**Radio-controlled tracked trailer mover**

**Who needs it**
- Water and power utilities, buying by tender, shunt trailer-mounted pumps and generators in yards where a tow vehicle cannot turn.
- One operator walks beside the trailer. The machine carries the drawbar and turns on the spot.
- Volume: 1,000 a year.

**Work**
- Trailers up to 4,500 kg, on yards sloping up to 10%.
- Drawbar load 300 kg. It must bear 450 kg without damage.
- Horizontal force at the coupling tower's foot: 2,900 N, acting 15 mm above the seat.
- Speed between 5 and 10 m/min, loaded or empty.
- 30 minutes of driving per charge.
- Concrete, gravel and wet grass.

**Limits**
- Footprint at most 600 x 550 mm, to suit the van's shelf.
- At most 45 kg, for a two-person lift.
- IP54.

**Must fit**
- Existing coupling towers: round foot for a 50 mm bore, seat 170 mm above the ground, four radial M8 screw pins 34 mm above the seat.
- Existing chargers: 29.4 V, 5 A, 5.5 x 2.1 mm barrel plug.
- The tower, handset (2.4 GHz) and charger are supplied separately.

**Safety**
- It stops and holds by itself when the operator lets go, the radio link is lost or the power fails.

**Upkeep**
- A spare battery goes in within five minutes, in the yard, with one hand tool.
- A worn track is changed without taking the drives apart.
- Rolling bearings are of standard sizes, so that the buyer can source spares for years.

**Price**
- At most €4,000 to the buyer, with one battery.

---

**Grip runs out before torque**

With 300 kg on the socket and a machine of 37.5 kg, the ground carries 337.5 × 9.81 = 3,311 N. At an assumed grip of 0.8 the tracks slip at 2,649 N. A 4,500 kg trailer on a 10% slope asks for 4,415 N, plus 883 N of rolling resistance at 2% and 37 N for the machine itself: 5,335 N. That is twice the grip, and no motor cures it. It would take about 680 kg on the ground, which the drawbar and mass limits rule out.

So I size the drives to slip the tracks and report the slope as a shortfall. Over four wheels, with the belt's pitch line at 54.1 mm radius, slip needs 2,649 / 4 × 0.0541 = 36 N·m a wheel. I take 39 N·m rated and 70 peak. Turning on the spot needs about 0.8 × 3,311 × 0.41 / 4 = 271 N·m. Two tracks at the grip limit of 1,324 N each, 280 mm apart, give 371 N·m.

**Four motors inside the track loops**

A gearmotor with its brake is 152 mm long and 60 mm thick. End to end across the middle, two of them and two 146 mm tracks make 596 mm, and frame plates and gears take that past 600. Staggered along the middle, four take 240 mm, beside 165 for the battery and 200 for the controller: 605 mm, over the length limit before any end cap. Inside the track loops the frame plates stand 155 mm apart, so a motor lies crosswise with 3 mm to spare and the centre stays free for the battery.

One motor a track would have to give twice the torque. After the last gear stage its 140 N·m peak is still 86 N·m, too much for a 60 mm gearbox rated at 50.

**Keeping the drawbar's weight off the gearbox**

A gearbox in line with the wheel would see the full 70 N·m. Instead a pinion of 22 teeth drives the wheel's 38-tooth gear through an idler, and the gearbox sees 24 N·m, or 43 at peak, with about 6% lost in the gears. The total ratio is 169 × 38/22 = 292. At 6,100 rpm the wheel turns at 21 rpm, and 340 mm of belt a turn gives 7.1 m/min.

At peak the pinion puts 43 / 0.0165 / cos 20° = 2.8 kN on a shaft rated for 3.2. Rated tooth bending there is 1,455 / (8 × 1.5 × 0.33) = 367 MPa, so the gears are hobbed in 16MnCr5 and case-hardened.

Each wheel runs on its own two 6004 bearings. If the proof load, belt tension and peak gear force all lay in one line, the outer bearing would see 1.1 + 0.65 + 2.9 = about 4.7 kN, against its static 5 kN. That counts no pull in the belt's slack run. But the belt pulls level, while the load and most of the gear force act upright: 1.1 + 2.8 = 3.9 kN. That leaves √(5² − 3.9²) = 3.1 kN a bearing, or 6.2 kN for the belt's two runs. With both drives of a track at peak, these pull 1.3 + 2.6 = 3.9 kN at one wheel, so the slackest run may keep about 1.1 kN. The tension that the wedge must set has to be worked out; if it asks for more, the wheels may need larger bearings. The axle is C45 hexagon bar, so the drum needs no key.

**Tension without moving a gear**

A sliding axle would change the gear mesh each time the track is tightened. Here wheel, gears and motor share two 5 mm S355 plates, and the whole drive slides along T-slots in the spine. A dowel fixes the rear drive. One M8 bolt, turned from the side, drives a wedge of 1:8 flanks between the two drives' jack bars. A slotted bridge plate then clamps both gear plates.

For a track change the wedge comes out and the front drive goes in by 38 mm. The way round the flanges is then 744 + 383 = 1,127 mm, and about 3 mm more over the tabs that guide the upper run, against 1,139 at the track's tooth tips, so the track slides off sideways.

**One extrusion for chassis, rails and deck**

A welded chassis would need rails, deck slot and battery guides added and trued. An extruded 6063-T6 spine, 115 mm wide below its wings and 450 long, has them in its section, and 1,000 machines use 450 m of it a year. That suits the price limit.

The track's middle lies 82.5 mm outside the spine's face. On uneven ground the machine may rock onto two opposite drives, so I let one take half the proof load: 2,200 × 0.0825 = 182 N·m. The rail bolt rows are 84 mm apart, so the lower pair shares 2.2 kN. Steel nut bars 100 mm long spread that in the slots.

**A steel socket on an aluminium deck**

The tower's foot would wear an aluminium bore. A turned S355 tube is welded to a 5 mm plate that slides under the deck's lips, and a hardened pad forms the seat at 170 mm. The rear 8 mm dowel takes the 2,900 N: 2,900 / 50 = 58 MPa in shear.

**Toothed belt, extruded drums**

The track is moulded rubber on an aramid cord sleeve, with T10 teeth. A friction drive would need far more tension and would slip when wet. Each drum holds about 0.43 dm³ of metal. In steel, four would add 8.9 kg and bring the machine to 46.4 kg, over the limit; they are extruded aluminium. Bolted steel flanges guide the belt, and acetal rollers on sealed bearings back the lower run.

**Stopping when nobody holds the key**

Shorted motor windings slow a machine but cannot hold it at rest. Each motor has a spring-applied brake of 0.25 N·m, or 73 N·m at the wheel, so the tracks slide before the brakes do. The latching button cuts relays, brake coils and processor together. It is a red mushroom on the front panel, since a flat 12 mm button is easily missed in a hurry. A twist lets it out, and the tracks then wait for a fresh press of the handset's key. The operator must stoop to reach it, so letting go of the key stays the quicker stop. Letting go of the handset's key or losing the radio has the same effect through the processor.

The bought battery is 25.9 V, 12 Ah, and slides in from the rear onto a floating connector. Its rebated shoulders let it in one way up only. Each motor's cable lies in a bow that takes up the 38 mm slide, then enters the spine through a slit grommet.

**What the volume pays for**

Both end caps come from one ASA mould; at the rear the panel film covers the unused holes. The side covers share another. Plates are laser-cut, since 1,000 to 4,000 a year of each would not repay press tools. The simple round flange, at 8,000, is blanked. Brushed motors with relays, and no encoders, keep the electronics cheap.

**From bench to yard**

The socket and electronics go into the spine first. Each drive is built on the bench, slid in from the spine's end and plugged in at the front. Then come tracks, wedges, bridge plates, side covers, front cap, battery and rear cap. Notches in the gear plates let a straight driver reach the rail bolts.

**Against the brief**

- 4,500 kg on 10%: missed. Grip allows that trailer on about 4%, or about 2.2 t on 10%. Parked, the tracks may slide from about 6% with 4,500 kg. Will the buyer accept 4,500 kg on 4% only, and on less where the ground is wet? The grip there is still to be measured.
- 300 kg, 450 kg and 2,900 N: to be tested. The dowel worked above has margin; the outer wheel bearings aren't shown to hold until the belt's tension is known.
- Speed: to be tested. The motors' rated 6,100 rpm gives 7.1 m/min, which at 39 N·m a wheel needs 78% from the gearing. A full battery makes that about 7.1 × 29.4 / 24 = 8.7, and without a trailer it may pass the limit of 10. The soft start's MOSFETs must then hold the voltage down, which isn't in the model yet.
- 30 minutes: to be timed. At continuous full pull 12 Ah / 22 A gives 33; 10 Ah would cost less but give only 27. Cold or age can eat up the 3 minutes over, and so can the charge that the diodes hold back. If they do, 3.5 Ah cells must bring the 7S4P pack to 14 Ah.
- Surfaces and turning on the spot: to be tested. Pushing presses the front of the tracks hardest, pulling the rear, and the flanges clear hard ground by only 6 mm. With the socket 102 mm ahead of the middle, pushing at the grip limit would tip the machine forward: 2,649 × 0.185 = 490 N·m against 2,943 × 0.103 + 368 × 0.205 = 379. So the socket stands in the middle, where 3,311 × 0.205 = 679 holds it both ways if the drawbar's force acts no higher than 679 / 2,649 = 0.256 m above the ground. The coupling's height on the tower is to be checked.
- Footprint: met, 544 x 480 mm.
- Mass: not shown yet. 37.5 kg is specified, and a tally of the pieces comes nearer 40, still under 45; to be weighed with the trailer brake's actuator, for which about 5 kg are left.
- IP54: to be tested. The caps seal on squeezed foam; the track's teeth run open, without a scraper.
- Tower and charger: met, with a 50 mm bore, the seat at 170 mm, four M8 holes 34 mm above it and a 5.5 x 2.1 mm inlet for 30 V and 5 A; the diodes in the charging path leave the pack slightly short of full.
- Stop and hold: missed with 4,500 kg on 10%, where the tracks slide; otherwise to be tested, within the grip above. A spring-applied actuator must put on the trailer's own parking brake at each stop; its force and fit have to be worked out. There is no obstacle sensor.
- Battery change: one hex key, to be timed. Four screws and a lamp plug are the price of a sealed cap.
- Track change: met by the lengths above; the side cover must come off, which bares the gears.
- Standard bearings: met in the machine's own pieces (6004, 6902, K 25x29x10). The gearmotors' order calls for standard sizes inside them too, which their maker has still to confirm.
- Price: not costed; parts, moulds and labour have to be priced against the €4,000 before release. The extruded spine, four like drives, shared moulds and brushed motors serve it.

The model below doesn't have the trailer brake's actuator yet. That, the wheel bearings' sum, the price and the buyer's answer on the slope hold up its release.

design.py (build123d, millimetres) builds the pieces and their assembly, and ends with product, the parts list, where each made piece names the folder of its shop programs. Its other words: bodies: what moves as one, the first standing still; joins: how the copies of a body hold; joints: a tree, each at 0 in the pose drawn; couples: gears, screws, belts and cables; rolls: how it runs on the floor; cables: drawn only; order: each copy with the way it comes from, and how far; show: about six seconds of the product at work; along: threaded on before the wire is fixed; carries: the load of its use; yearly: how many are made in a year; spec: the ratings, loads, sizes and flows of such a product; drives: what moves each axis; tools: tool points with their payload. Part 1 of 3:

FILE: design.py
"""Robot Trolley RT4500 G3: a radio-controlled crawler that carries a trailer's drawbar. x to its right, y forward, z up."""
import functools
import math

from build123d import *


# ---- Track: a T10 toothed belt under a block tread
WHEEL_Y, AXLE_Z, TRACK_X, TRACK_W = 205, 67, 140, 146
BELT_PITCH, DRUM_TEETH = 10, 34
BELT_TOOTH, BELT_TOOTH_H = (5.3, 3.5), 2.5  # root and tip width, T10 to DIN 7721
BELT_LENGTH = 4 * WHEEL_Y + DRUM_TEETH * BELT_PITCH
DRUM_R, BELT_R = 53.2, 58
CORD_W, CORD_T, CORD_R = 143, 1, DRUM_TEETH * BELT_PITCH / (2 * math.pi)  # the cords lie on the pitch line
LUG_ROWS, LUG_ROOT, LUG_TOP, LUG_END = 45, 13, 8, 1
LUG_LENGTHS, LUG_GAP = (38, 35, 51.5), 10.5  # every third row runs the other way

# ---- Wheel
DRUM_L, DRUM_RIM_R, DRUM_HUB_R, SPOKES, SPOKE_T = 147, 46.5, 17, 6, 4
DRUM_GROOVE, DRUM_GROOVE_H = (6.6, 4.6), 2.7
RECESS_D, RECESS_H = 64, 12
FLANGE_D, FLANGE_T, FLANGE_SCREW_R, SCREW_RIB_D = 122, 3, 42, 10
AXLE_HEX, GEAR_HEX = 22, 17
DRUM_HEX = AXLE_HEX + 0.05  # broached, and bonded to the axle with retaining compound
BEARING_BORE, BEARING_D, BEARING_W, INNER_RING_D, OUTER_RING_BORE = 20, 42, 12, 27, 27.5  # 6004-2RS
SHIM_D, SHIM_T = 28, 2  # DIN 988
HOUSING_D, HOUSING_FLOOR, HOUSING_BORE, PILOT_D, PILOT_H, HOUSING_SCREW_R = 60, 2, 31, 36, 3, 25.5
WHEEL_PLAY = 0.4  # endwise: the outer rings slide in their housings
HUB_L = DRUM_L - 2 * RECESS_H

# ---- Drive frames: u runs from the robot's middle toward the wheel, v up from the axle
SPINE_X, PLATE_T = 57.5, 5
INNER_X, OUTER_X = SPINE_X + PLATE_T, 2 * TRACK_X - SPINE_X - PLATE_T  # the plates' faces toward the track
PLATE_X, TIE_L = OUTER_X + PLATE_T, OUTER_X - INNER_X
DRIVE_SLIDE, TENSION_PLAY = 38, 1  # the front drive goes inward to change the track; each half of the frame either way to tension it
PLATE_START, OUTER_R, OUTER_NOSE, INNER_R = 28, 44, WHEEL_Y - 2, 32
INNER_START, INNER_TOP, INNER_BOTTOM, INNER_KNEE, INNER_STEP, INNER_WINDOW = DRIVE_SLIDE / 2, 53, -47, 164, (53, 9), 56  # the step passes the grommet
TIE_D, ROLLER_D, ROLLER_BORE, ROLLER_W, ROLLER_PRESS, SPACER = 15, 32, 24, 142, 0.08, (15.2, 19, 6)  # the acetal roller has room to grow endwise in the heat
ROLLER_BEARING_D, ROLLER_BEARING_W, ROLLER_INNER_RING_D, ROLLER_OUTER_RING_BORE = 28, 7, 19.2, 19.7  # 6902-2RS
ROLLER_V = -(DRUM_R - BELT_TOOTH_H - ROLLER_D / 2)
ROLLER_U = (48.5, 136.5)
TIES = [(u, ROLLER_V) for u in ROLLER_U] + [(74, 35)]
JACK_U, JACK_BAR, JACK_T, JACK_L, JACK_PLAY = 38, 16, 12, 100, 0.2  # two nuts, jammed on the bolt, push against the bridge plate
WEDGE_W, WEDGE_L, WEDGE_SLOPE = 49, 24, 1 / 8  # its width in the track's middle; too flat to slip back
BRIDGE_L, BRIDGE_H, BRIDGE_U, BRIDGE_V, BRIDGE_SLOT = 136, 46, (36, 58), 14, 4 * TENSION_PLAY
SLOT_Z = (28, 112)  # the spine's T-slots
NUT_BAR, NUT_BAR_PITCH, NUT_BAR_U = (100, 12, 6), 88, (70, 106)
RAIL_BOLTS = [(u + s * NUT_BAR_PITCH / 2, z - AXLE_Z) for u, z in zip(NUT_BAR_U, SLOT_Z) for s in (-1, 1)]
KEY_NOTCH = 12
DRIVE_DOWEL, DRIVE_DOWEL_AT, DOWEL_DEPTH = (6, 16), (26, -27), 7  # sets the rear drive on the spine, and takes its track's pull
TAB_U, TAB_T, TAB_W, TAB_LIP, TAB_FLARE = 128, 2, 18, 5, 40
TAB_BEND_R = 1.5 * TAB_T
TAB_FOOT, TAB_KNEE, TAB_TOP, TAB_SCREW_V, TAB_SCREW_U = 30, 51, 75, 36, 4.5

# ---- Gear train under the side cover: 169 x 38 / 22 = 292 to 1; 6,100 rpm gives 7.1 m/min
# A wheel's 39 N m (70 peak) asks 24 N m (43) of its gearbox, and puts 1.5 kN (2.8) on that shaft and 2.7 kN (4.9) on the idler. The brake holds 73 N m at the wheel.
MODULE, GEAR_TEETH, PINION_TEETH, GEAR_W, BACKLASH, GEAR_CHAMFER = 1.5, 38, 22, 8, 0.12, 1.5
GEAR_X = PLATE_X + 0.5
IDLER_U = WHEEL_Y - MODULE * GEAR_TEETH
MOTOR_U = IDLER_U - MODULE * (GEAR_TEETH + PINION_TEETH) / 2
STUD_D, CAGE_D, CAGE_W = 25, 29, 10  # needle roller and cage K 25x29x10
STUD_SEAT, STUD_L, STUD_HEAD, STUD_SCREW_R = 8, 10.7, (34, 2.3), 8
WHEEL_HUB, IDLER_HUB, PINION_HUB = (26, GEAR_X - OUTER_X + HOUSING_FLOOR), (38, CAGE_W - GEAR_W), (26, 2)  # diameter and length
HUB_ROOT = 0.8
RELIEF_D, RELIEF_H = 62, 1  # sunk in the gear plate under the wheel gear, which floats endwise with its wheel
SPLINES, SHAFT_D, SPLINE_D, SPLINE_W = 6, 16, 20, 4  # ISO 14, 6 x 16 x 20
HUB_SLOT_W, SHAFT_KEY_W = SPLINE_W + 0.05, SPLINE_W - 0.07  # its sliding fit, H11 on d10: the ground bore centres the pinion
GEARBOX, MOTOR_CAN, BRAKE, MOTOR_PILOT, MOTOR_SCREW_R = (60, 72), (52, 64), (48, 16), 40, 26  # diameter and length
GLAND_D, GLAND_L, GLAND_R, GLAND_TURN = 11, 26, 31, 45  # the cable leaves along the motor
END_WASHER, END_WASHER_T = 25, 1.5
CHAMBER_R, CHAMBER_V, CHAMBER_START, CHAMBER_CORNER = 34.5, 28, 75, 8  # the line along which each train is sealed
GEAR_SEAL_W, GEAR_SEAL_T, GEAR_SEAL_GAP, GEAR_SEAL_EAR = 6, 3, 2, 18  # soft closed-cell NBR, which bears the gears' grease; squeezed by a third

# ---- Side cover: (radius, height over its back edge)
COVER_WALL, COVER_LIP, COVER_RIM, COVER_BAND, BAND_DEPTH = 2.3, (49.5, 5), (47.2, 10.5), (17, 22.5), 0.8
COVER_DOME, COVER_EDGE_R = ((39, 10.5), (30, 17.2)), 2
COVER_SCREW_U, COVER_SCREW_V, COVER_BOSS_D, COVER_BOSS_H, COVER_BORE, COVER_SEAT = 97.5, 39.5, 13.5, 12.5, 9, 8
POCKET_W, POCKET_V, POCKET_H, POCKET_R, FENCE_V = 36.5, 37.5, 12.5, 2, 53
POCKET_DRAFT = 4  # the mould's halves shut on each other in the pockets' mouths
WALL_R = 1.2  # where two walls of a moulding meet: half a wall
COVER_RIB_T, STAY_U = 1.3, 47  # two stays bear on the bridge plate, so that the cover's ends stay down on their seals

# ---- Spine and deck
SPINE_L, FLOOR_Z, SPINE_WALL, DECK_Z, DECK_T, TOP_Z = 450, 35, 4, 159, 5, 169.5
CHANNEL_X, PLATE_SLOT_X, PLATE_SLOT_H = 38.5, 49, 6
DECK_RIB = (16, 13)  # under the deck's middle, for the socket's dowels and screw
WING_ROOT_Z, WING_TIP, WING_TIP_H, WING_MID, WING_FLAT_X, WING_WALL = 140, (93, 143.5), 4, (70, 163.3), 47.5, 3
GROOVES, GROOVE_FIRST, GROOVE_STEP, GROOVE_R = 7, 0.07, 0.085, 0.9  # places as parts of the wing's arc
SLOT_MOUTH, SLOT_LIP, SLOT_ROOM, SLOT_WALL = 6.6, 3, (6.8, 12.6), 2.7  # for M6
CAP_SCREWS = [(s * 51, z) for z in (41, 152) for s in (-1, 1)]
SCREW_LAND, GUIDE_T, GUIDE_H, LEDGE_X = 5, 2.5, 6, 34
GROMMET_HOLE, GROMMET_WAIST, GROMMET_D, GROMMET_LIP, GROMMET_V = 22, 23.2, 26, 2, 22.5  # the bare hole passes the motors' plugs
LEAD_D, LEAD_PITCH = 7, 9
SEAL_D, SEAL_T, SQUEEZE = 9, 1, 0.2  # under the floor's screws

# ---- Socket for the coupling tower: bore 50, seat 170 above the floor, and four M8 holes for the screw pins that come with the tower
SOCKET_Y, SOCKET_D, SOCKET_BORE, SOCKET_TOP, SOCKET_FOOT, BEAD_R, PIN_DROP, PAD_T = 0, 60, 50, 212, 4.5, 8, 8, 6
SOCKET_PLATE, SOCKET_PLATE_R, SOCKET_SCREW_X, SOCKET_SCREW_Y = (97, 120), 3, 43.5, 28
PLATE_DOWEL, PLATE_DOWELS = (8, 12), [(0, s * 15) for s in (-1, 1)]  # the rear one takes the pull; the pad's screw clamps the plate on the deck
DOWEL_SLOT = (PLATE_DOWEL[0] + 1, PLATE_DOWEL[0] + 0.05)  # the front one clocks the plate in this slot, whatever the weld draws
SOCKET_Z = DECK_Z + PLATE_T
SEAT_Z = SOCKET_Z + PAD_T
SOCKET_SCREWS = [(s * SOCKET_SCREW_X, t * SOCKET_SCREW_Y) for s in (-1, 1) for t in (-1, 1)]
LABEL, LABEL_Y = (70, 40), 196

# ---- End cap: x across, y the height above the floor, z out from its back
GASKET_T, GASKET_GAP = 3, 2  # closed-cell EPDM, squeezed by a third
SLEEVE_D, SLEEVE_BORE, SLEEVE_KNURL = 6, 4.3, 0.1  # the cap's screws tighten on brass sleeves
CAP_Y = SPINE_L / 2 + GASKET_GAP
CAP_WALL, CAP_FLANGE, CAP_X, CAP_PROUD, CAP_DRAFT = 2.5, 3, 53, 1.8, 1
CAP_DEPTH, CAP_CROWN, CAP_UPRIGHT_R, CAP_PLAN_R = 39.5, 99, 125, 205
CAP_CORNER, CAP_NOTCH = ((43, 35), (45.5, 45), (53, 50)), (46.5, 101, 108, 117, 124)
CAP_BORE, RECESS_Z, RAIL_T, RAIL_Z = 12, (95, 155), 4.5, 168
SCREW_FIELD, FIELD_DEPTH, SILL_DEPTH, SILL_DROP = 17, 0.6, 35.5, 14
DRAINS, DRAIN_W, DRAIN_H, DRAIN_PITCH = 5, 13.5, 5, 15
CHIN_Z, CHIN_H, CHIN_DEPTH = (46, 62, 78), 6.5, 1.1
PANEL_W, PANEL_H, PANEL_T, PANEL_TILT, PANEL_Z, PANEL_DEPTH = 73, 54, 0.5, 12, 125.5, 25.6
BULGE_R, BULGE_DEPTH, BULGE_ROUND, FRAME_W, FRAME_H = 11.5, 27.5, 3, 1, 0.9
INLET_AT, STATUS_AT, BUTTON_AT = (-22, 12), (-22, -12.5), (21.5, 12)  # from the panel's middle
INLET_D, STATUS_D, BUTTON_D, BUTTON_HEAD, BUTTON_BACK = 8, 3, 16, 27, 26  # the mushroom stays behind the tracks' front
WINDOW, WINDOW_Z = (16, 7), 105  # the lamps shine through the film
LAMP_BOARD, LAMP_BOARD_Z, LAMP_BOARD_DEPTH, LAMP_SCREW_X, LAMP_SCREW_Z = (25, 30), 97, 21, 8, 87
STOP_RIB_X, STOP_RIB_Z = 30, 76

# ---- Battery and electronics
BATTERY, BATTERY_PLAY, BOARD_T = (80, 165, 72), 0.5, 1.6  # 7S4P of 18650 cells
BATTERY_KEY, FUNNEL = 4, 1.5  # its rebated shoulders pass under the spine's ledges one way up only
INSIDE_Z = FLOOR_Z + SPINE_WALL
BATTERY_Y = BATTERY[1] - SPINE_L / 2  # its front face
CARRIER_T, CARRIER_W, CARRIER_H, CARRIER_END = 3, 78, 42, 218
CARRIER_SCREWS = [(s * 22, y) for s in (-1, 1) for y in (-30, 170)]
PLUG, PLUG_FLANGE, PLUG_THREAD, PLUG_SCREW_X, PLUG_Z, PLUG_PITCH = (16, 8.5), (40, 14, 8), 6.5, 15, 66, 7.2  # XT60 panel plug
PLUG_FLOAT, SHOULDER = 0.8, (4, 3.2)  # it floats on two shoulder screws
CARRIER_Y = BATTERY_Y + PLUG_FLANGE[2]  # the back of its upright
BOARD, BOARD_Y, STANDOFF_H = (96, 200), 115, 10
BOARD_Z = INSIDE_Z + STANDOFF_H
BOARD_SCREWS = [(s * 33, y) for s in (-1, 1) for y in (-95, 40, 95)]
XT60, XT30, MINI_FIT, XH2, XH3 = (15.5, 8, 20), (10.2, 5.2, 16), (9.6, 11.6, 23), (7.4, 5.8, 10), (9.9, 5.8, 10)  # header with its plug
BATTERY_HEADER, CHARGE_HEADER = (0, -92), (16, 70)  # the battery's is plugged on the bench; the others are within reach of the front mouth
MOTOR_HEADERS = [(s * x, 78) for s in (-1, 1) for x in (29.5, 41.5)]
XT30_PITCH, XH_PITCH, MINI_FIT_PITCH, XT60_HOLE, XT30_HOLE, MINI_FIT_HOLE, BOARD_HOLE = 5, 2.5, (4.2, 5.5), 4.5, 1.8, 1.4, 3.2
BUTTON_HEADER, STATUS_HEADER, LAMP_HEADERS = (-16, 93), (16, 93), ((-16, 82), (16, 82))
LAMP_HEADER = (0, -2)

TAP_DRILL = {3: 2.5, 4: 3.3, 5: 4.2, 6: 5, 8: 6.8}
CLEARANCE = {3: 3.4, 4: 4.5, 5: 5.5, 6: 6.6, 8: 9}
SUNK_HEAD = 2.24  # ISO 10642
EDGE = 0.5  # chamfers and lead-ins
FLANGE_THREAD, END_THREAD, TIE_THREAD, CAP_THREAD = 12, 12, 15, 11  # depths
UP, DOWN = (Align.CENTER, Align.CENTER, Align.MIN), (Align.CENTER, Align.CENTER, Align.MAX)


def ring_of(radius, count, start=0):
    return [(radius * math.cos(a), radius * math.sin(a)) for a in (math.radians(start + 360 * k / count) for k in range(count))]


def both_sides(half):
    """A closed outline from its right half."""
    return [*half, *((-x, y) for x, y in reversed(half))]


def turned(outline):
    """A solid of revolution about Z from (radius, height) corners."""
    with BuildPart() as body:
        with BuildSketch(Plane.XZ):
            Polygon(*outline, align=None)
        revolve(axis=Axis.Z)
    return body.part


@functools.cache
def tapped(size, depth):
    """A blind tapped hole down from z = 0, drilled 4 deeper than its thread."""
    core = TAP_DRILL[size] / 2
    return turned([(0, 0), (size / 2, 0), (size / 2, -depth), (core, -depth), (core, -depth - 4), (0, -depth - 4 - 0.6 * core)])


def dowel_hole(d):
    """A blind reamed hole down from z = 0."""
    return turned([(0, 0), (d / 2, 0), (d / 2, -DOWEL_DEPTH - EDGE), (0, -DOWEL_DEPTH - EDGE - 0.3 * d)])


def sunk_hole(size):
    CounterSinkHole(CLEARANCE[size] / 2, SUNK_HEAD * size / 2, counter_sink_angle=90)


# ================================================================ track and wheels
def on_belt(run, radius):
    """The place in the track's side view at that run along the pitch line from the top's middle; its Y points outward."""
    half, bend = BELT_LENGTH / 2, DRUM_TEETH * BELT_PITCH / 2
    lap, along = divmod((run + WHEEL_Y) % BELT_LENGTH, half)
    wrap = 180 * max(along - 2 * WHEEL_Y, 0) / bend
    return Rot(0, 0, 180 * lap) * Pos(min(along - WHEEL_Y, WHEEL_Y), 0) * Rot(0, 0, -wrap) * Pos(0, radius)


@functools.cache
def track_outside():
    sink, height = 1, AXLE_Z - BELT_R
    lugs = []
    for length in LUG_LENGTHS:
        with BuildPart() as lug:
            with BuildSketch(Plane.XZ.offset(sink)):
                Rectangle(LUG_ROOT + (LUG_ROOT - LUG_TOP) * sink / height, length)
            with BuildSketch(Plane.XZ.offset(-height)):
                Rectangle(LUG_TOP, length - 2 * LUG_END)
            loft()
        lugs.append(lug.part)
    span = sum(LUG_LENGTHS) + 2 * LUG_GAP
    middles = [sum(LUG_LENGTHS[:k]) + k * LUG_GAP + length / 2 - span / 2 for k, length in enumerate(LUG_LENGTHS)]
    with BuildPart() as outside:
        with BuildSketch():
            SlotCenterToCenter(2 * WHEEL_Y, 2 * BELT_R)
        extrude(amount=TRACK_W / 2, both=True)
        add([on_belt(row * BELT_LENGTH / LUG_ROWS, BELT_R) * Pos(0, 0, z if row % 3 == 2 else -z) * lug for row in range(LUG_ROWS) for lug, z in zip(lugs, middles)])
    return outside.part


def tooth_form(widths, height):
    """A belt tooth or a drum groove, pointing to -Y and running on a little past its root."""
    root, tip = widths[0] / 2, widths[1] / 2
    with BuildSketch() as form:
        Polygon(*both_sides([(tip, -height), (root + (root - tip) * 0.5 / height, 0.5)]), align=None)
    return form.sketch


@functools.cache
def track_inside():
    tooth = tooth_form(BELT_TOOTH, BELT_TOOTH_H)
    with BuildSketch() as inside:
        SlotCenterToCenter(2 * WHEEL_Y, 2 * DRUM_R)
        add([on_belt((k + 0.5) * BELT_PITCH, DRUM_R) * tooth for k in range(BELT_LENGTH // BELT_PITCH)], mode=Mode.SUBTRACT)
    return inside.sketch


def make_cord_sleeve():
    """Stands on the mould's floor, so it reaches the track's inner edge"""
    with BuildPart() as sleeve:
        with BuildSketch(Plane.XY.offset(-TRACK_W / 2)):
            SlotCenterToCenter(2 * WHEEL_Y, 2 * CORD_R + CORD_T)
            SlotCenterToCenter(2 * WHEEL_Y, 2 * CORD_R - CORD_T, mode=Mode.SUBTRACT)
        extrude(amount=CORD_W)
    return sleeve.part


def make_track():
    """Drawn and moulded as it lies on its wheels"""
    outside, inside, sleeve = track_outside(), track_inside(), make_cord_sleeve()
    with BuildPart() as track:
        add(outside)
        extrude(inside, amount=TRACK_W, both=True, mode=Mode.SUBTRACT)
        add(sleeve, mode=Mode.SUBTRACT)
    return track.part


@functools.cache
def drum_section(hexagon=DRUM_HEX):
    groove = tooth_form(DRUM_GROOVE, DRUM_GROOVE_H)
    with BuildSketch() as voids:
        Circle(DRUM_RIM_R)
        Circle(DRUM_HUB_R, mode=Mode.SUBTRACT)
        with PolarLocations(DRUM_RIM_R / 2 + 1, SPOKES):
            Rectangle(DRUM_RIM_R, SPOKE_T, mode=Mode.SUBTRACT)
        with PolarLocations(FLANGE_SCREW_R + SCREW_RIB_D / 2, SPOKES):
            SlotCenterToCenter(SCREW_RIB_D, SCREW_RIB_D, mode=Mode.SUBTRACT)
        fillet(voids.vertices(), 1.5)
    with BuildSketch() as section:
        Circle(DRUM_R)
        add([Rot(0, 0, 360 * k / DRUM_TEETH) * Pos(0, DRUM_R) * groove for k in range(DRUM_TEETH)], mode=Mode.SUBTRACT)
        add(voids.sketch, mode=Mode.SUBTRACT)
        RegularPolygon(hexagon / 2, 6, major_radius=False, mode=Mode.SUBTRACT)
    return section.sketch


def make_drum():
    section, hole = drum_section(), tapped(4, FLANGE_THREAD)
    with BuildPart() as drum:
        extrude(section, amount=DRUM_L / 2, both=True)
        for end in (Plane.XY.offset(DRUM_L / 2), Plane.YX.offset(DRUM_L / 2).rotated((0, 0, 90))):
            with Locations(end):
                Cylinder(RECESS_D / 2, RECESS_H, align=DOWN, mode=Mode.SUBTRACT)
                with PolarLocations(FLANGE_SCREW_R, SPOKES):
                    add(hole, mode=Mode.SUBTRACT)
    return drum.part


def make_flange():
    with BuildPart() as flange:
        with BuildSketch():
            Circle(FLANGE_D / 2)
            Circle(RECESS_D / 2, mode=Mode.SUBTRACT)
        extrude(amount=FLANGE_T)
        with Locations((0, 0, FLANGE_T)), PolarLocations(FLANGE_SCREW_R, SPOKES):
            sunk_hole(4)
    return flange.part


JOURNAL_D = BEARING_BORE + 0.01  # k5
AXLE_START, AXLE_SHOULDER = -HUB_L / 2 - SHIM_T - BEARING_W - 1, HUB_L / 2 + SHIM_T + BEARING_W - EDGE
AXLE_END, GEAR_SEAT_D, GEAR_FLATS, AXLE_LEAD, HEX_LEAD = GEAR_X + GEAR_W - 0.2 - TRACK_X, 19, GEAR_HEX - 0.05, 0.8, 1.5


def make_axle():
    """Hexagon bar: the drum sits on its flats, the gear on a smaller hexagon"""
    r, seat, flats, hub, hole = JOURNAL_D / 2, GEAR_SEAT_D / 2, (AXLE_HEX + 1) / 2, HUB_L / 2, tapped(5, END_THREAD)
    outline = turned([(0, AXLE_START), (r - AXLE_LEAD, AXLE_START), (r, AXLE_START + AXLE_LEAD), (r, -hub), (flats, -hub), (flats + HEX_LEAD, HEX_LEAD - hub), (flats + HEX_LEAD, hub - HEX_LEAD),
                      (flats, hub), (r, hub), (r, AXLE_SHOULDER - EDGE), (seat, AXLE_SHOULDER), (seat, AXLE_END - EDGE), (seat - EDGE, AXLE_END), (0, AXLE_END)])
    with BuildPart() as axle:
        with BuildSketch(Plane.XY.offset(AXLE_START)):
            RegularPolygon(AXLE_HEX / 2, 6, major_radius=False)
        extrude(amount=AXLE_END - AXLE_START)
        add(outline, mode=Mode.INTERSECT)
        with BuildSketch(Plane.XY.offset(AXLE_SHOULDER)):
            Circle(BEARING_BORE)
            RegularPolygon(GEAR_FLATS / 2, 6, major_radius=False, mode=Mode.SUBTRACT)
        extrude(amount=AXLE_END - AXLE_SHOULDER, mode=Mode.SUBTRACT)
        with Locations((0, 0, AXLE_END)):
            add(hole, mode=Mode.SUBTRACT)
    return axle.part


HOUSING_H, HOUSING_PILOT = HOUSING_FLOOR + BEARING_W, PILOT_D - 0.04
HOUSING_SEAT, HOUSING_DEPTH = BEARING_D + 0.02, BEARING_W + WHEEL_PLAY / 2  # H7


def make_bearing_housing():
    """Its pilot points to -Z, into the plate"""
    r, pilot, seat = HOUSING_D / 2, HOUSING_PILOT / 2, HOUSING_SEAT / 2
    body = turned([(HOUSING_BORE / 2, -PILOT_H), (pilot - EDGE, -PILOT_H), (pilot, EDGE - PILOT_H), (pilot, 0), (r - EDGE, 0), (r, EDGE), (r, HOUSING_H - EDGE), (r - EDGE, HOUSING_H),
                   (seat + EDGE, HOUSING_H), (seat, HOUSING_H - EDGE), (seat, HOUSING_H - HOUSING_DEPTH), (HOUSING_BORE / 2, HOUSING_H - HOUSING_DEPTH)])
    with BuildPart() as housing:
        add(body)
        with PolarLocations(HOUSING_SCREW_R, 4, 45):
            Hole(2)
    return housing.part


# ================================================================ gears
def gear_section(teeth):
    """Involute teeth of 20 degrees, the first on +X."""
    pitch, angle = MODULE * teeth / 2, math.radians(20)
    base, tip, root = pitch * math.cos(angle), pitch + MODULE, pitch - 1.25 * MODULE
    involute = lambda r: math.tan(a := math.acos(min(base / r, 1))) - a
    half = lambda r: (math.pi * MODULE / 2 - BACKLASH) / (2 * pitch) + involute(pitch) - involute(r)
    start = max(base, root)
    radii = [start + (tip - start) * (k / 5) ** 1.5 for k in range(6)]
    at = lambda r, a: (r * math.cos(a), r * math.sin(a))
    with BuildSketch() as section:
        with BuildLine():
            for k in range(teeth):
                middle, step = 2 * math.pi * k / teeth, 2 * math.pi / teeth
                for side in (-1, 1):
                    Spline([at(r, middle + side * half(r)) for r in radii])
                    if start > root:
                        Line(at(root, middle + side * half(start)), at(start, middle + side * half(start)))
                ThreePointArc(at(tip, middle - half(tip)), at(tip, middle), at(tip, middle + half(tip)))
                ThreePointArc(at(root, middle + half(start)), at(root, middle + step / 2), at(root, middle + step - half(start)))
        make_face()
    return section.sketch


def gear_hub(d, length):
    """Hangs under z = 0, with a radius at its root."""
    with BuildPart() as hub:
        with BuildSketch(Plane.XZ):
            with BuildLine():
                wall = Polyline((d / 2 + HUB_ROOT, 0), (0, 0), (0, -length), (d / 2, -length), (d / 2, -HUB_ROOT))
                RadiusArc(wall @ 1, wall @ 0, HUB_ROOT)
            make_face()
        revolve(axis=Axis.Z)
    return hub.part


def gear_hexagon():
    with BuildSketch() as bore:
        RegularPolygon(GEAR_HEX / 2, 6, major_radius=False)
        fillet(bore.vertices(), 1)
    return bore.sketch


def make_wheel_gear():
    """Its hub clamps the bearing's inner ring"""
    teeth, bore, tip = gear_section(GEAR_TEETH), gear_hexagon(), MODULE * (GEAR_TEETH + 2) / 2
    relief = turned([(tip - GEAR_CHAMFER - 1, GEAR_W + 1), (tip + 1, GEAR_W - GEAR_CHAMFER - 1), (tip + 1, GEAR_W + 1)])  # clears the cover's dome
    with BuildPart() as gear:
        extrude(teeth, amount=GEAR_W, dir=(0, 0, 1))
        add(gear_hub(*WHEEL_HUB))
        extrude(bore, amount=GEAR_W, both=True, mode=Mode.SUBTRACT)
        add(relief, mode=Mode.SUBTRACT)
    return gear.part


IDLER_BORE, IDLER_MOUTH = CAGE_D + 0.02, 0.3  # G6


def make_idler_gear():
    """Its ground bore is the needles' outer race"""
    teeth = gear_section(GEAR_TEETH)
    with BuildPart() as gear:
        extrude(teeth, amount=GEAR_W, dir=(0, 0, 1))
        add(gear_hub(*IDLER_HUB))
        with Locations((0, 0, GEAR_W)):
            CounterSinkHole(IDLER_BORE / 2, IDLER_BORE / 2 + IDLER_MOUTH, counter_sink_angle=90)
    return gear.part


def spline(core, tips=SPLINE_D, width=HUB_SLOT_W):
    with BuildSketch() as section:
        with PolarLocations(tips / 2, SPLINES):
            Rectangle(tips / 2, width)
        Circle(tips / 2, mode=Mode.INTERSECT)
        Circle(core / 2)
        fillet([corner for corner in section.vertices() if math.hypot(corner.X, corner.Y) > (core + tips) / 4], EDGE)
    return section.sketch


def make_pinion():
    teeth, bore = gear_section(PINION_TEETH), spline(SHAFT_D)
    with BuildPart() as pinion:
        extrude(teeth, amount=GEAR_W, dir=(0, 0, 1))
        add(gear_hub(*PINION_HUB))
        extrude(bore, amount=GEAR_W, both=True, mode=Mode.SUBTRACT)
    return pinion.part


STUD_PILOT, STUD_PILOT_H, STUD_JOURNAL, STUD_TOP = STUD_SEAT - 0.02, PLATE_T - EDGE, STUD_D - 0.01, STUD_L + STUD_HEAD[1]


def make_idler_stud():
    """The needles' inner race. Its pilot sets the gear centres, three screws clamp it to the plate, and its head keeps the idler on"""
    pilot, r, head = STUD_PILOT / 2, STUD_JOURNAL / 2, STUD_HEAD[0] / 2
    body = turned([(0, -STUD_PILOT_H), (pilot - EDGE, -STUD_PILOT_H), (pilot, EDGE - STUD_PILOT_H), (pilot, 0), (r - EDGE, 0), (r, EDGE), (r, STUD_L), (head, STUD_L), (head, STUD_TOP), (0, STUD_TOP)])
    with BuildPart() as stud:
        add(body)
        with Locations((0, 0, STUD_TOP)), PolarLocations(STUD_SCREW_R, 3, 90):
            sunk_hole(4)
    return stud.part


def chamber(grow):
    """One gear train's sealing line, grown outward by so much."""
    with BuildSketch() as line:
        with Locations(((IDLER_U + WHEEL_Y) / 2, 0)):
            SlotCenterToCenter(WHEEL_Y - IDLER_U, 2 * (CHAMBER_R + grow))
        with Locations((CHAMBER_START - grow, 0)):
            RectangleRounded(IDLER_U - CHAMBER_START + grow, 2 * (CHAMBER_V + grow), CHAMBER_CORNER + grow, align=(Align.MIN, Align.CENTER))
    return line.sketch


def make_gear_seal():
    """Stuck on the gear plate, inside the key notches and the tab's pocket; its ear covers the head of a tie screw"""
    outside, inside = chamber(GEAR_SEAL_W / 2), chamber(-GEAR_SEAL_W / 2)
    with BuildPart() as seal:
        with BuildSketch():
            add(outside)
            with Locations(TIES[1]):
                Circle(GEAR_SEAL_EAR / 2)
            add(inside, mode=Mode.SUBTRACT)
        extrude(amount=GEAR_SEAL_T)
    return seal.part


# ================================================================ drive frames
def handed(hand, places, z=0):
    return Locations([(hand * u, v, z) for u, v in places])


def around(u, radius):
    return [(u + du, dv) for du, dv in ring_of(radius, 4, 45)]


FRAME_SCREWS = [*TIES, (JACK_U, 0)]
BRIDGE_SCREWS = [(u, s * BRIDGE_V) for u in BRIDGE_U for s in (-1, 1)]
STUD_SCREWS = [(IDLER_U + u, v) for u, v in ring_of(STUD_SCREW_R, 3, 90)]
COVER_SCREWS = [(COVER_SCREW_U, s * COVER_SCREW_V) for s in (-1, 1)]
TAB_SCREWS = [(TAB_U + s * TAB_SCREW_U, TAB_SCREW_V) for s in (-1, 1)]
GEAR_PLATE_THREADS = ((4, COVER_SCREWS + TAB_SCREWS + STUD_SCREWS), (5, BRIDGE_SCREWS))


def gear_plate_outline(hand):
    with BuildSketch() as outline:
        with handed(hand, [((PLATE_START + OUTER_NOSE) / 2, 0)]):
            Rectangle(OUTER_NOSE - PLATE_START, 2 * OUTER_R)
        with handed(hand, [(OUTER_NOSE, 0)]):
            Circle(OUTER_R)
        with handed(hand, [(u, v + math.copysign(KEY_NOTCH / 2, v)) for u, v in RAIL_BOLTS[1:]]):  # a straight driver reaches the rail bolts
            SlotCenterToCenter(KEY_NOTCH, KEY_NOTCH, rotation=90, mode=Mode.SUBTRACT)
        with handed(hand, [(DRIVE_DOWEL_AT[0], -OUTER_R)]):  # and a drift the dowel
            Rectangle(KEY_NOTCH, 2 * (OUTER_R + DRIVE_DOWEL_AT[1]) + KEY_NOTCH, mode=Mode.SUBTRACT)
    return outline.sketch


def gear_plate(hand):
    """The outer plate of one drive; its top is the face that the gears run over"""
    outline, floor = gear_plate_outline(hand), PLATE_T - RELIEF_H
    with BuildPart() as plate:
        extrude(outline, amount=PLATE_T)
        with handed(hand, [(WHEEL_Y, 0)], PLATE_T):
            Cylinder(RELIEF_D / 2, RELIEF_H, align=DOWN, mode=Mode.SUBTRACT)
        for u, d, z in ((WHEEL_Y, PILOT_D, floor), (IDLER_U, STUD_SEAT, PLATE_T), (MOTOR_U, MOTOR_PILOT, PLATE_T)):
            with handed(hand, [(u, 0)], z):
                CounterSinkHole(d / 2, d / 2 + 0.3, counter_sink_angle=90)
        for size, places, z in ((4, around(WHEEL_Y, HOUSING_SCREW_R), floor), (5, around(MOTOR_U, MOTOR_SCREW_R), PLATE_T), (6, FRAME_SCREWS, PLATE_T)):
            with handed(hand, places, z):
                sunk_hole(size)
        for size, places in GEAR_PLATE_THREADS:
            with handed(hand, places):
                Hole(size / 2)
    return plate.part


def make_gear_plate_a():
    return gear_plate(1)


def make_gear_plate_b():
    return gear_plate(-1)


def inner_plate_outline(hand):
    nose = [(WHEEL_Y + INNER_R * math.cos(a), INNER_R * math.sin(a)) for a in map(math.radians, (-70, 0, 60))]
    corners = [nose[2], (INNER_KNEE, INNER_TOP), (INNER_STEP[0], INNER_TOP), INNER_STEP, (INNER_START, INNER_STEP[1]), (INNER_START, INNER_BOTTOM), (INNER_KNEE, INNER_BOTTOM), nose[0]]
    with BuildSketch() as outline:
        with BuildLine():
            FilletPolyline([(hand * u, v) for u, v in corners], radius=4)
            ThreePointArc([(hand * u, v) for u, v in nose])
        make_face()
        with handed(hand, [(MOTOR_U, 0)]):
            Circle(INNER_WINDOW / 2, mode=Mode.SUBTRACT)
        with handed(hand, RAIL_BOLTS):
            Circle(CLEARANCE[6] / 2, mode=Mode.SUBTRACT)
    return outline.sketch


def inner_plate(hand):
    """The plate of one drive whose top lies against the spine, and slides along its T-slots"""
    outline = inner_plate_outline(hand)
    with BuildPart() as plate:
        extrude(outline, amount=PLATE_T, dir=(0, 0, 1))
        with handed(hand, [(WHEEL_Y, 0)], PLATE_T):
            CounterSinkHole(PILOT_D / 2, PILOT_D / 2 + 0.3, counter_sink_angle=90)
        for size, places in ((4, around(WHEEL_Y, HOUSING_SCREW_R)), (6, FRAME_SCREWS)):
            with handed(hand, places, PLATE_T):
                sunk_hole(size)
        with handed(hand, [DRIVE_DOWEL_AT]):
            Hole(DRIVE_DOWEL[0] / 2)
    return plate.part


def make_inner_plate_a():
    return inner_plate(-1)


def make_inner_plate_b():
    return inner_plate(1)


def make_bridge_plate():
    """Holds the jack bolt, and clamps the front and rear gear plates together once the track is tight"""
    with BuildPart() as bridge:
        with BuildSketch():
            RectangleRounded(BRIDGE_L, BRIDGE_H, 6)
            Circle(CLEARANCE[8] / 2, mode=Mode.SUBTRACT)
            with handed(1, BRIDGE_SCREWS):
                SlotCenterToCenter(BRIDGE_SLOT, CLEARANCE[5], mode=Mode.SUBTRACT)
            with handed(-1, BRIDGE_SCREWS):
                SlotCenterToCenter(BRIDGE_SLOT, CLEARANCE[5], mode=Mode.SUBTRACT)
        extrude(amount=PLATE_T)
    return bridge.part


BAR_ENDS = (Pos(0, 0, TIE_L / 2), Pos(0, 0, -TIE_L / 2) * Rot(180, 0, 0))
TIE_GROUND_D = TIE_D - 0.05  # e8


def make_cross_tie():
    """Ground under size, so that the rollers' bearings slide on it once it is plated"""
    hole = tapped(6, TIE_THREAD)
    with BuildPart() as tie:
        Cylinder(TIE_GROUND_D / 2, TIE_L)
        chamfer(tie.edges().filter_by(GeomType.CIRCLE), EDGE)
        with Locations(*BAR_ENDS):
            add(hole, mode=Mode.SUBTRACT)
    return tie.part


def jack_bar_outline(length=TIE_L):
    """Y points out of the track. The wedge's ramp stands on the side toward the other drive."""
    half, end = JACK_BAR / 2, length / 2
    foot, crest = (JACK_U - half - WEDGE_W / 2) / WEDGE_SLOPE, -WEDGE_L / 2 - TENSION_PLAY / WEDGE_SLOPE
    with BuildSketch() as outline:
        Polygon((half, -end), (half, end), (-half, end), (-half, foot), (WEDGE_W / 2 + crest * WEDGE_SLOPE - JACK_U, crest), (-half, -foot), (-half, -end), align=None)
    return outline.sketch


def make_jack_bar():
    outline, hole = jack_bar_outline(), tapped(6, TIE_THREAD)
    with BuildPart() as bar:
        extrude(outline, amount=JACK_T)
        with Locations([Pos(0, 0, JACK_T / 2) * Rot(90, 0, 0) * end for end in BAR_ENDS]):
            add(hole, mode=Mode.SUBTRACT)
    return bar.part


def wedge_outline():
    with BuildSketch() as outline:
        Polygon(*both_sides([(WEDGE_W / 2 + y * WEDGE_SLOPE, y) for y in (-WEDGE_L / 2, WEDGE_L / 2)]), align=None)
        fillet(outline.vertices(), 2)
    return outline.sketch


def make_wedge():
    """The jack bolt, turned from the robot's side, drives it in between the two jack bars of a track"""
    outline = wedge_outline()
    with BuildPart() as wedge:
        extrude(outline, amount=JACK_T)
        with Locations(Pos(0, 0, JACK_T / 2) * Rot(90, 0, 0)):
            Hole(4)
    return wedge.part


ROLLER_SEAT, ROLLER_DEPTH = ROLLER_BEARING_D - ROLLER_PRESS, ROLLER_BEARING_W + WHEEL_PLAY / 2


def make_roller():
    """A sealed ball bearing is pressed into each end"""
    r, seat, end = ROLLER_D / 2, ROLLER_SEAT / 2, ROLLER_W / 2
    half = [(ROLLER_BORE / 2, end - ROLLER_DEPTH), (seat, end - ROLLER_DEPTH), (seat, end - EDGE), (seat + EDGE, end), (r - EDGE, end), (r, end - EDGE)]
    return turned([*half, *((x, -z) for x, z in reversed(half))])


def make_nut_bar():
    with BuildPart() as bar:
        Box(*NUT_BAR, align=DOWN)
        with GridLocations(NUT_BAR_PITCH, 0, 2, 1):
            Hole(3)
    return bar.part


def make_guide_tab():
    """Keeps the upper run on the wheels; its edges flare away from the track."""
    flare, inside = math.radians(TAB_FLARE), TAB_BEND_R
    with BuildPart() as tab:
        with BuildSketch(Plane.XZ.offset(-TAB_KNEE)):
            Rectangle(TAB_W, TAB_T, align=(Align.CENTER, Align.MIN))
            with BuildSketch(mode=Mode.PRIVATE) as lip:
                bend = lambda r, a: (TAB_W / 2 + r * math.sin(a), TAB_T + inside - r * math.cos(a))
                tip = lambda r: (bend(r, flare)[0] + TAB_LIP * math.cos(flare), bend(r, flare)[1] + TAB_LIP * math.sin(flare))
                with BuildLine():
                    for r in (inside, inside + TAB_T):
                        ThreePointArc(bend(r, 0), bend(r, flare / 2), bend(r, flare))
                    Polyline(bend(inside, flare), tip(inside), tip(inside + TAB_T), bend(inside + TAB_T, flare))
                    Line(bend(inside, 0), bend(inside + TAB_T, 0))
                make_face()
            add(lip.sketch)
            mirror(about=Plane.YZ)
        extrude(amount=TAB_TOP - TAB_KNEE, dir=(0, 1, 0))
        with Locations((0, TAB_FOOT)):
            Box(TAB_W, TAB_KNEE - TAB_FOOT, TAB_T, align=(Align.CENTER, Align.MIN, Align.MIN))
        with Locations([(u - TAB_U, v) for u, v in TAB_SCREWS]):
            Hole(CLEARANCE[4] / 2)
    return tab.part


# ================================================================ side cover
COVER_BOSSES = [(s * u, v) for s in (-1, 1) for u, v in COVER_SCREWS]


def oval_body(profile):
    """The profile, drawn on XY as (radius, height), swept round both wheels."""
    with BuildPart() as body:
        end = Plane.YZ.offset(WHEEL_Y) * profile
        extrude(end, amount=2 * WHEEL_Y, dir=(-1, 0, 0))
        revolve(end, Axis((WHEEL_Y, 0, 0), (0, 0, -1)), 180)
        add(body.part.rotate(Axis.Z, 180))
    return body.part


def tab_pockets(width, foot, top, height, rounding):
    with BuildPart() as pockets:
        with BuildSketch():
            with Locations([(s * TAB_U, (foot + top) / 2) for s in (-1, 1)]):
                RectangleRounded(width, top - foot, 1 + rounding)
        extrude(amount=height, taper=POCKET_DRAFT)
        fillet(pockets.edges().group_by(Axis.Z)[-1], rounding)
    return pockets.part


@functools.cache
def cover_outside():
    (lip_r, lip_h), (rim_r, rim_h), (band_r, band_h) = COVER_LIP, COVER_RIM, COVER_BAND
    with BuildSketch() as profile:
        with BuildLine():
            Polyline((0, band_h - BAND_DEPTH), (0, 0), (lip_r, 0), (lip_r - 0.2, lip_h))
            FilletPolyline((lip_r - 0.2, lip_h), (rim_r, lip_h + 0.5), (rim_r - 0.2, rim_h), COVER_DOME[0], radius=(WALL_R, COVER_EDGE_R))
            ThreePointArc(*COVER_DOME, COVER_BAND)
            Polyline(COVER_BAND, (band_r - 1, band_h - BAND_DEPTH), (0, band_h - BAND_DEPTH))
        make_face()
        fillet(profile.vertices().sort_by_distance(COVER_DOME[0])[0], WALL_R)
    shell, pockets = oval_body(profile.sketch), tab_pockets(POCKET_W, POCKET_V, lip_r + 1, POCKET_H, POCKET_R)
    collar = turned([(0, 1), (COVER_BOSS_D / 2 + 0.3, 1), (COVER_BOSS_D / 2, COVER_BOSS_H), (0, COVER_BOSS_H)])
    with BuildPart() as outside:
        add([shell, pockets])
        with Locations(COVER_BOSSES):
            add(collar)
        with BuildSketch():  # a fence between the pockets shields the track's teeth
            with Locations((0, (rim_r + FENCE_V) / 2)):
                RectangleRounded(2 * (TAB_U - POCKET_W / 2 + 1), FENCE_V - rim_r, 1)
        extrude(amount=COVER_WALL, taper=2)
    return outside.part


@functools.cache
def cover_room():
    w, (lip_r, lip_h), (rim_r, rim_h) = COVER_WALL, COVER_LIP, COVER_RIM
    (foot_r, _), (mid_r, mid_h), roof = *COVER_DOME, COVER_BAND[1] - BAND_DEPTH - COVER_WALL
    with BuildSketch() as profile:
        with BuildLine():
            Polyline((COVER_BAND[0] + 2, roof), (0, roof), (0, 0), (lip_r - w, 0))
            FilletPolyline((lip_r - w, 0), (lip_r - w - 0.1, lip_h - w), (rim_r - w, lip_h - w + 0.5), (rim_r - w - 0.2, rim_h - w), (foot_r - 1, rim_h - w), radius=WALL_R)
            ThreePointArc((foot_r - 1, rim_h - w), (mid_r - w / 2, mid_h - 0.85 * w), (COVER_BAND[0] + 2, roof))
        make_face()
    shell, pockets = oval_body(profile.sketch), tab_pockets(POCKET_W - 2 * w, POCKET_V + w, lip_r + 5, POCKET_H - w, WALL_R)
    boss = turned([(0, PLATE_T), (COVER_BOSS_D / 2 - 0.4, PLATE_T), (COVER_BOSS_D / 2, 2 * COVER_BOSS_H), (0, 2 * COVER_BOSS_H)])
    outside, inside = (Pos(0, 0, PLATE_T + GEAR_SEAL_GAP) * chamber(s * COVER_RIB_T / 2) for s in (1, -1))
    with BuildPart() as rib:  # it closes each gear chamber on the plate's seal
        extrude(outside, amount=roof, taper=-0.6)
        extrude(inside, amount=roof, taper=0.6, mode=Mode.SUBTRACT)
        mirror(about=Plane.YZ)
    with BuildPart() as room:
        add([shell, pockets])
        add(rib.part, mode=Mode.SUBTRACT)
        with Locations(COVER_BOSSES):
            add(boss, mode=Mode.SUBTRACT)
        with BuildSketch(Plane.XY.offset(2 * PLATE_T)):
            with GridLocations(2 * STAY_U, 0, 2, 1):
                Rectangle(COVER_RIB_T, 2 * lip_r)
        extrude(amount=roof, taper=-0.6, mode=Mode.SUBTRACT)
    return room.part


@functools.cache
def cover_holes():
    """Slotted under the heads, since the screws move with the track's tension."""
    with BuildPart() as hole:
        with BuildSketch():
            SlotCenterToCenter(2 * TENSION_PLAY, CLEARANCE[4])
        extrude(amount=COVER_SEAT, taper=-1)
        with Locations((0, 0, COVER_SEAT)):
            Cone(COVER_BORE / 2, COVER_BORE / 2 + 0.4, 2 * COVER_BOSS_H - COVER_SEAT, align=UP)
    return [Pos(u, v) * hole.part for u, v in COVER_BOSSES]


def make_side_cover():
    outside, room, holes = cover_outside(), cover_room(), cover_holes()
    with BuildPart() as cover:
        add(outside)
        add([room, *holes], mode=Mode.SUBTRACT)
    return cover.part


# ================================================================ spine
WING_ARC = ((WING_TIP[0], WING_TIP[1] + WING_TIP_H), WING_MID, (WING_FLAT_X, TOP_Z))
RAIL_X, RAIL_HALF = SPINE_X - SLOT_LIP - SLOT_ROOM[0] - SLOT_WALL, SLOT_ROOM[1] / 2 + SLOT_WALL


@functools.cache
def spine_section():
    wall_x, guide_x, ledge_z = SPINE_X - SPINE_WALL, BATTERY[0] / 2 + BATTERY_PLAY, INSIDE_Z + BATTERY[2] - BATTERY_KEY + 2 * BATTERY_PLAY
    (screw_x, low), (_, high) = CAP_SCREWS[1], CAP_SCREWS[3]
    land_x, foot_z = screw_x - SCREW_LAND, SLOT_Z[0] - RAIL_HALF
    with BuildSketch() as section:
        with BuildLine():
            wing = ThreePointArc(*WING_ARC)
            Polyline(WING_ARC[2], (CHANNEL_X, TOP_Z), (CHANNEL_X, DECK_Z + PLATE_SLOT_H), (PLATE_SLOT_X, DECK_Z + PLATE_SLOT_H), (PLATE_SLOT_X, DECK_Z), (0, DECK_Z), (0, FLOOR_Z),
                     (RAIL_X, FLOOR_Z), (RAIL_X, foot_z), (SPINE_X, foot_z), (SPINE_X, WING_ROOT_Z), WING_TIP, WING_ARC[0])
        make_face()
        fillet([v for v in section.vertices() if v.X > WING_TIP[0] - 1 or v.Y < foot_z + 1 or (abs(v.X - CHANNEL_X) < 0.1 and v.Y > TOP_Z - 1)], 1)
        with Locations([wing @ (GROOVE_FIRST + k * GROOVE_STEP) for k in range(GROOVES)]):
            Circle(GROOVE_R, mode=Mode.SUBTRACT)
        with BuildSketch(mode=Mode.SUBTRACT):  # the wing is hollow
            with BuildLine():
                under = ThreePointArc((WING_TIP[0] - 2 * WING_WALL, WING_TIP[1] + WING_TIP_H + 0.5), (WING_MID[0] - WING_WALL / 2, WING_MID[1] - 0.9 * WING_WALL), (SPINE_X, TOP_Z - 1.7 * WING_WALL))
                Polyline(under @ 1, (SPINE_X, WING_ROOT_Z + WING_WALL), (WING_TIP[0] - 2 * WING_WALL, WING_TIP[1] + WING_WALL - 0.6), under @ 0)
            make_face()
        for z in SLOT_Z:
            with Locations((SPINE_X - SLOT_LIP - SLOT_ROOM[0] / 2, z)):
                Rectangle(*SLOT_ROOM, mode=Mode.SUBTRACT)
            with Locations((SPINE_X, z)):
                Rectangle(2 * SLOT_LIP + 1, SLOT_MOUTH, mode=Mode.SUBTRACT)
        Polygon((0, INSIDE_Z), (guide_x, INSIDE_Z), (guide_x, INSIDE_Z + GUIDE_H), (guide_x + GUIDE_T, INSIDE_Z + GUIDE_H), (guide_x + GUIDE_T, INSIDE_Z), (land_x, INSIDE_Z),
                (land_x, low + SCREW_LAND / 2), (land_x + SCREW_LAND / 2, low + SCREW_LAND), (wall_x, low + SCREW_LAND), (wall_x, SLOT_Z[1] - RAIL_HALF), (RAIL_X, SLOT_Z[1] - RAIL_HALF),
                (RAIL_X, ledge_z), (LEDGE_X, ledge_z), (LEDGE_X, ledge_z + GUIDE_T), (RAIL_X, ledge_z + GUIDE_T), (RAIL_X, SLOT_Z[1] + RAIL_HALF), (wall_x, SLOT_Z[1] + RAIL_HALF),
                (wall_x, high - SCREW_LAND), (land_x + SCREW_LAND / 2, high - SCREW_LAND), (land_x, high - SCREW_LAND / 2), (land_x, DECK_Z - DECK_T),
                (DECK_RIB[0] / 2, DECK_Z - DECK_T), (DECK_RIB[0] / 2, DECK_Z - DECK_RIB[1]), (0, DECK_Z - DECK_RIB[1]), align=None, mode=Mode.SUBTRACT)
        mirror(about=Plane.YZ)
    return section.sketch

def make_spine():
    section, hole = Plane.XZ * spine_section(), tapped(4, CAP_THREAD)
    drive_dowel, plate_dowel = dowel_hole(DRIVE_DOWEL[0]), dowel_hole(PLATE_DOWEL[0])
    with BuildPart() as spine:
        extrude(section, amount=SPINE_L / 2, both=True)
        with Locations([Pos(x, s * SPINE_L / 2, z) * Rot(-90 * s, 0, 0) for x, z in CAP_SCREWS for s in (-1, 1)]):
            add(hole, mode=Mode.SUBTRACT)
        with Locations(Pos(0, 0, AXLE_Z + GROMMET_V) * Rot(0, 90, 0)):
            Hole(GROMMET_HOLE / 2)
        with Locations([Pos(s * SPINE_X, -DRIVE_DOWEL_AT[0], AXLE_Z + DRIVE_DOWEL_AT[1]) * Rot(0, 90 * s, 0) for s in (-1, 1)]):
            add(drive_dowel, mode=Mode.SUBTRACT)
        with Locations([(x, SOCKET_Y + y, DECK_Z) for x, y in PLATE_DOWELS]):
            add(plate_dowel, mode=Mode.SUBTRACT)
        with Locations((0, SOCKET_Y, DECK_Z)):
            Cylinder(3, DECK_RIB[1], align=DOWN, mode=Mode.SUBTRACT)
        with Locations([(x, SOCKET_Y + y, TOP_Z) for x, y in SOCKET_SCREWS]):
            Cylinder(2, TOP_Z - DECK_Z - 1, align=DOWN, mode=Mode.SUBTRACT)
        with Locations([(x, y, FLOOR_Z) for x, y in CARRIER_SCREWS]):
            Cylinder(CLEARANCE[4] / 2, SPINE_WALL, align=UP, mode=Mode.SUBTRACT)
    return spine.part


def socket_plate_outline():
    """The screws in the deck's lips stand in its four notches."""
    notch = SOCKET_PLATE[0] / 2 - SOCKET_SCREW_X
    with BuildSketch() as outline:
        RectangleRounded(*SOCKET_PLATE, SOCKET_PLATE_R)
        with GridLocations(SOCKET_PLATE[0], 2 * SOCKET_SCREW_Y, 2, 2):
            SlotCenterToCenter(2 * notch, CLEARANCE[5], mode=Mode.SUBTRACT)
    return outline.sketch


def make_socket_plate():
    outline = socket_plate_outline()
    with BuildPart() as plate:
        extrude(outline, amount=PLATE_T)
        Hole(CLEARANCE[6] / 2)
        with Locations(PLATE_DOWELS[0]):
            Hole(PLATE_DOWEL[0] / 2)
        with BuildSketch(), Locations(PLATE_DOWELS[1]):
            SlotOverall(*DOWEL_SLOT, rotation=90)
        extrude(amount=PLATE_T, mode=Mode.SUBTRACT)
    return plate.part


SOCKET_H = SOCKET_TOP - SOCKET_Z


def make_socket():
    r, bore = SOCKET_D / 2, SOCKET_BORE / 2
    with BuildPart() as socket:
        with BuildSketch(Plane.XZ):
            with BuildLine():
                wall = Polyline((r, SOCKET_FOOT + EDGE), (r, SOCKET_H - EDGE), (r - EDGE, SOCKET_H), (bore + EDGE, SOCKET_H), (bore, SOCKET_H - EDGE), (bore, 0), (r + SOCKET_FOOT, 0), (r + SOCKET_FOOT, EDGE))
                RadiusArc(wall @ 0, wall @ 1, BEAD_R)
            make_face()
        revolve(axis=Axis.Z)
        with Locations([Pos(0, 0, SOCKET_H - PIN_DROP) * Rot(*turn) for turn in ((90, 0, 0), (0, 90, 0))]):
            Hole(4)
    return socket.part


PAD_D = SOCKET_BORE - 1


def make_wear_pad():
    with BuildPart() as pad:
        Cylinder(PAD_D / 2, PAD_T, align=UP)
        with Locations((0, 0, PAD_T)):
            sunk_hole(6)
    return pad.part


def make_serial_plate():
    with BuildPart() as plate:
        with BuildSketch():
            RectangleRounded(*LABEL, 2)
        extrude(amount=PANEL_T)
    return plate.part


# ================================================================ end caps
PANEL_PLACE = Pos(0, PANEL_Z, PANEL_DEPTH) * Rot(-PANEL_TILT, 0, 0)


def face_depth(z):
    """How far the cap's middle line stands out at that height."""
    return CAP_DEPTH - CAP_UPRIGHT_R + math.sqrt(CAP_UPRIGHT_R**2 - (z - CAP_CROWN) ** 2)


def panel_depth(z):
    return PANEL_DEPTH - (z - PANEL_Z) * math.tan(math.radians(PANEL_TILT))


def swept_across(profile):
    """A side profile, drawn on XY as (height, depth), swept over the cap's curve in plan."""
    with BuildPart() as body:
        revolve((Plane.YZ * profile).rotate(pivot := Axis((0, 0, CAP_DEPTH - CAP_PLAN_R), (0, 1, 0)), -40), pivot, 80)
    return body.part


def between_cheeks(corners, half_width):
    """A side profile of (height, depth) corners between the cheeks, which open with the draft."""
    with BuildPart() as body:
        with BuildSketch(Plane.YZ):
            Polygon(*corners, align=None)
        extrude(amount=SPINE_X, both=True)
        with BuildSketch(Plane.XZ):
            Polygon(*both_sides([(half_width - 0.1, -5), (half_width + 1, 50)]), align=None)
        extrude(amount=200, both=True, mode=Mode.INTERSECT)
    return body.part


@functools.cache
def cap_body(wall):
    """The cap's outside, or with a wall the room within it, round the bosses of the upper screws."""
    (tip_x, tip_z), (notch_x, *notch_z), proud = WING_TIP, CAP_NOTCH, CAP_PROUD
    arc = ((tip_x + proud, WING_ARC[0][1] + proud / 2), (WING_MID[0] + 0.4 * proud, WING_MID[1] + proud), (WING_FLAT_X, TOP_Z + proud))
    with BuildSketch() as outline:
        with BuildLine():
            FilletPolyline((0, FLOOR_Z), *CAP_CORNER, *zip((CAP_X, notch_x, notch_x, CAP_X), notch_z), (CAP_X, WING_ROOT_Z - 2.5), (tip_x + proud, tip_z - proud), arc[0], radius=3)
            ThreePointArc(*arc)
            Polyline(arc[2], (0, TOP_Z + proud), (0, FLOOR_Z))
        make_face()
        mirror(about=Plane.YZ)
        if wall:
            offset(amount=-wall - 2 * WALL_R)
            offset(amount=2 * WALL_R)
    with BuildSketch() as side:
        with Locations((CAP_CROWN, CAP_DEPTH - CAP_UPRIGHT_R)):
            Circle(CAP_UPRIGHT_R - wall)
        with Locations((CAP_CROWN, 0)):
            Rectangle(160, 2 * CAP_DEPTH + 20, mode=Mode.INTERSECT)
    crown, (sill, ledge) = swept_across(side.sketch), (z - wall for z in RECESS_Z)
    floor = lambda z: panel_depth(z) - wall / math.cos(math.radians(PANEL_TILT))
    with BuildPart() as bulge:
        with Locations(Pos(0, RECESS_Z[1] + 1, BULGE_DEPTH - BULGE_R) * Rot(90, 0, 0)):
            Cylinder(BULGE_R - wall, RECESS_Z[1] - RECESS_Z[0], align=UP)
        if not wall:
            fillet(bulge.edges().filter_by(GeomType.CIRCLE).sort_by(Axis.Y)[-1], BULGE_ROUND)
    with BuildPart() as recess:
        add(between_cheeks([(sill, floor(sill)), (ledge + 5, floor(ledge + 5)), (ledge + 5, 45), (sill - SILL_DROP, 45 - wall / 2), (sill - 0.4, SILL_DEPTH - wall / 2)], CHANNEL_X + wall))
        add(bulge.part, mode=Mode.SUBTRACT)
    rail = [(ledge + 1, -1)] if wall else [(ledge + 0.9, RAIL_T), (RAIL_Z - 0.15, RAIL_T), (RAIL_Z, -1)]
    above = between_cheeks([(ledge - 0.5, 45), *rail, (180, -1), (180, 45)], CHANNEL_X + wall)
    boss = turned([(0, 0), (CAP_BORE / 2 + 2, 0), (CAP_BORE / 2 + 2.8, CAP_DEPTH), (0, CAP_DEPTH)])
    with BuildPart() as body:
        extrude(outline.sketch, amount=CAP_DEPTH + 1, dir=(0, 0, 1), taper=CAP_DRAFT)
        add(crown, mode=Mode.INTERSECT)
        if wall:
            with Locations(CAP_SCREWS[2:]):
                add(boss, mode=Mode.SUBTRACT)
        fillet(body.faces().filter_by(GeomType.REVOLUTION)[0].edges(), WALL_R)
        add(recess.part, mode=Mode.SUBTRACT)
        add(above, mode=Mode.SUBTRACT)
    return body.part


def screw_fields():
    """A shallow leaf-shaped field round each upper screw."""
    with BuildSketch() as side:
        with Locations((CAP_CROWN, CAP_DEPTH - CAP_UPRIGHT_R)):
            Circle(CAP_UPRIGHT_R - FIELD_DEPTH)
        with Locations((CAP_CROWN, 0)):
            Rectangle(160, 2 * CAP_DEPTH + 20, mode=Mode.INTERSECT)
    floor = swept_across(side.sketch)
    with BuildPart() as fields:
        with BuildSketch() as leaf:
            with Locations(CAP_SCREWS[3]):
                Rectangle(SCREW_FIELD, SCREW_FIELD)
            fillet(leaf.vertices().sort_by(Axis((0, 0, 0), (1, 1, 0)))[::3], 0.45 * SCREW_FIELD)
            mirror(about=Plane.YZ)
        extrude(amount=CAP_DEPTH, dir=(0, 0, 1))
        add(floor, mode=Mode.SUBTRACT)
    return fields.part


def panel_frame():
    with BuildPart() as frame:
        with BuildSketch(Plane(PANEL_PLACE).offset(-EDGE)):
            RectangleRounded(PANEL_W + 1 + 2 * FRAME_W, PANEL_H + 1 + 2 * FRAME_W, 1 + FRAME_W)
            RectangleRounded(PANEL_W + 1, PANEL_H + 1, 1, mode=Mode.SUBTRACT)
        extrude(amount=FRAME_H + EDGE, dir=(0, 0, 1))
    return frame.part
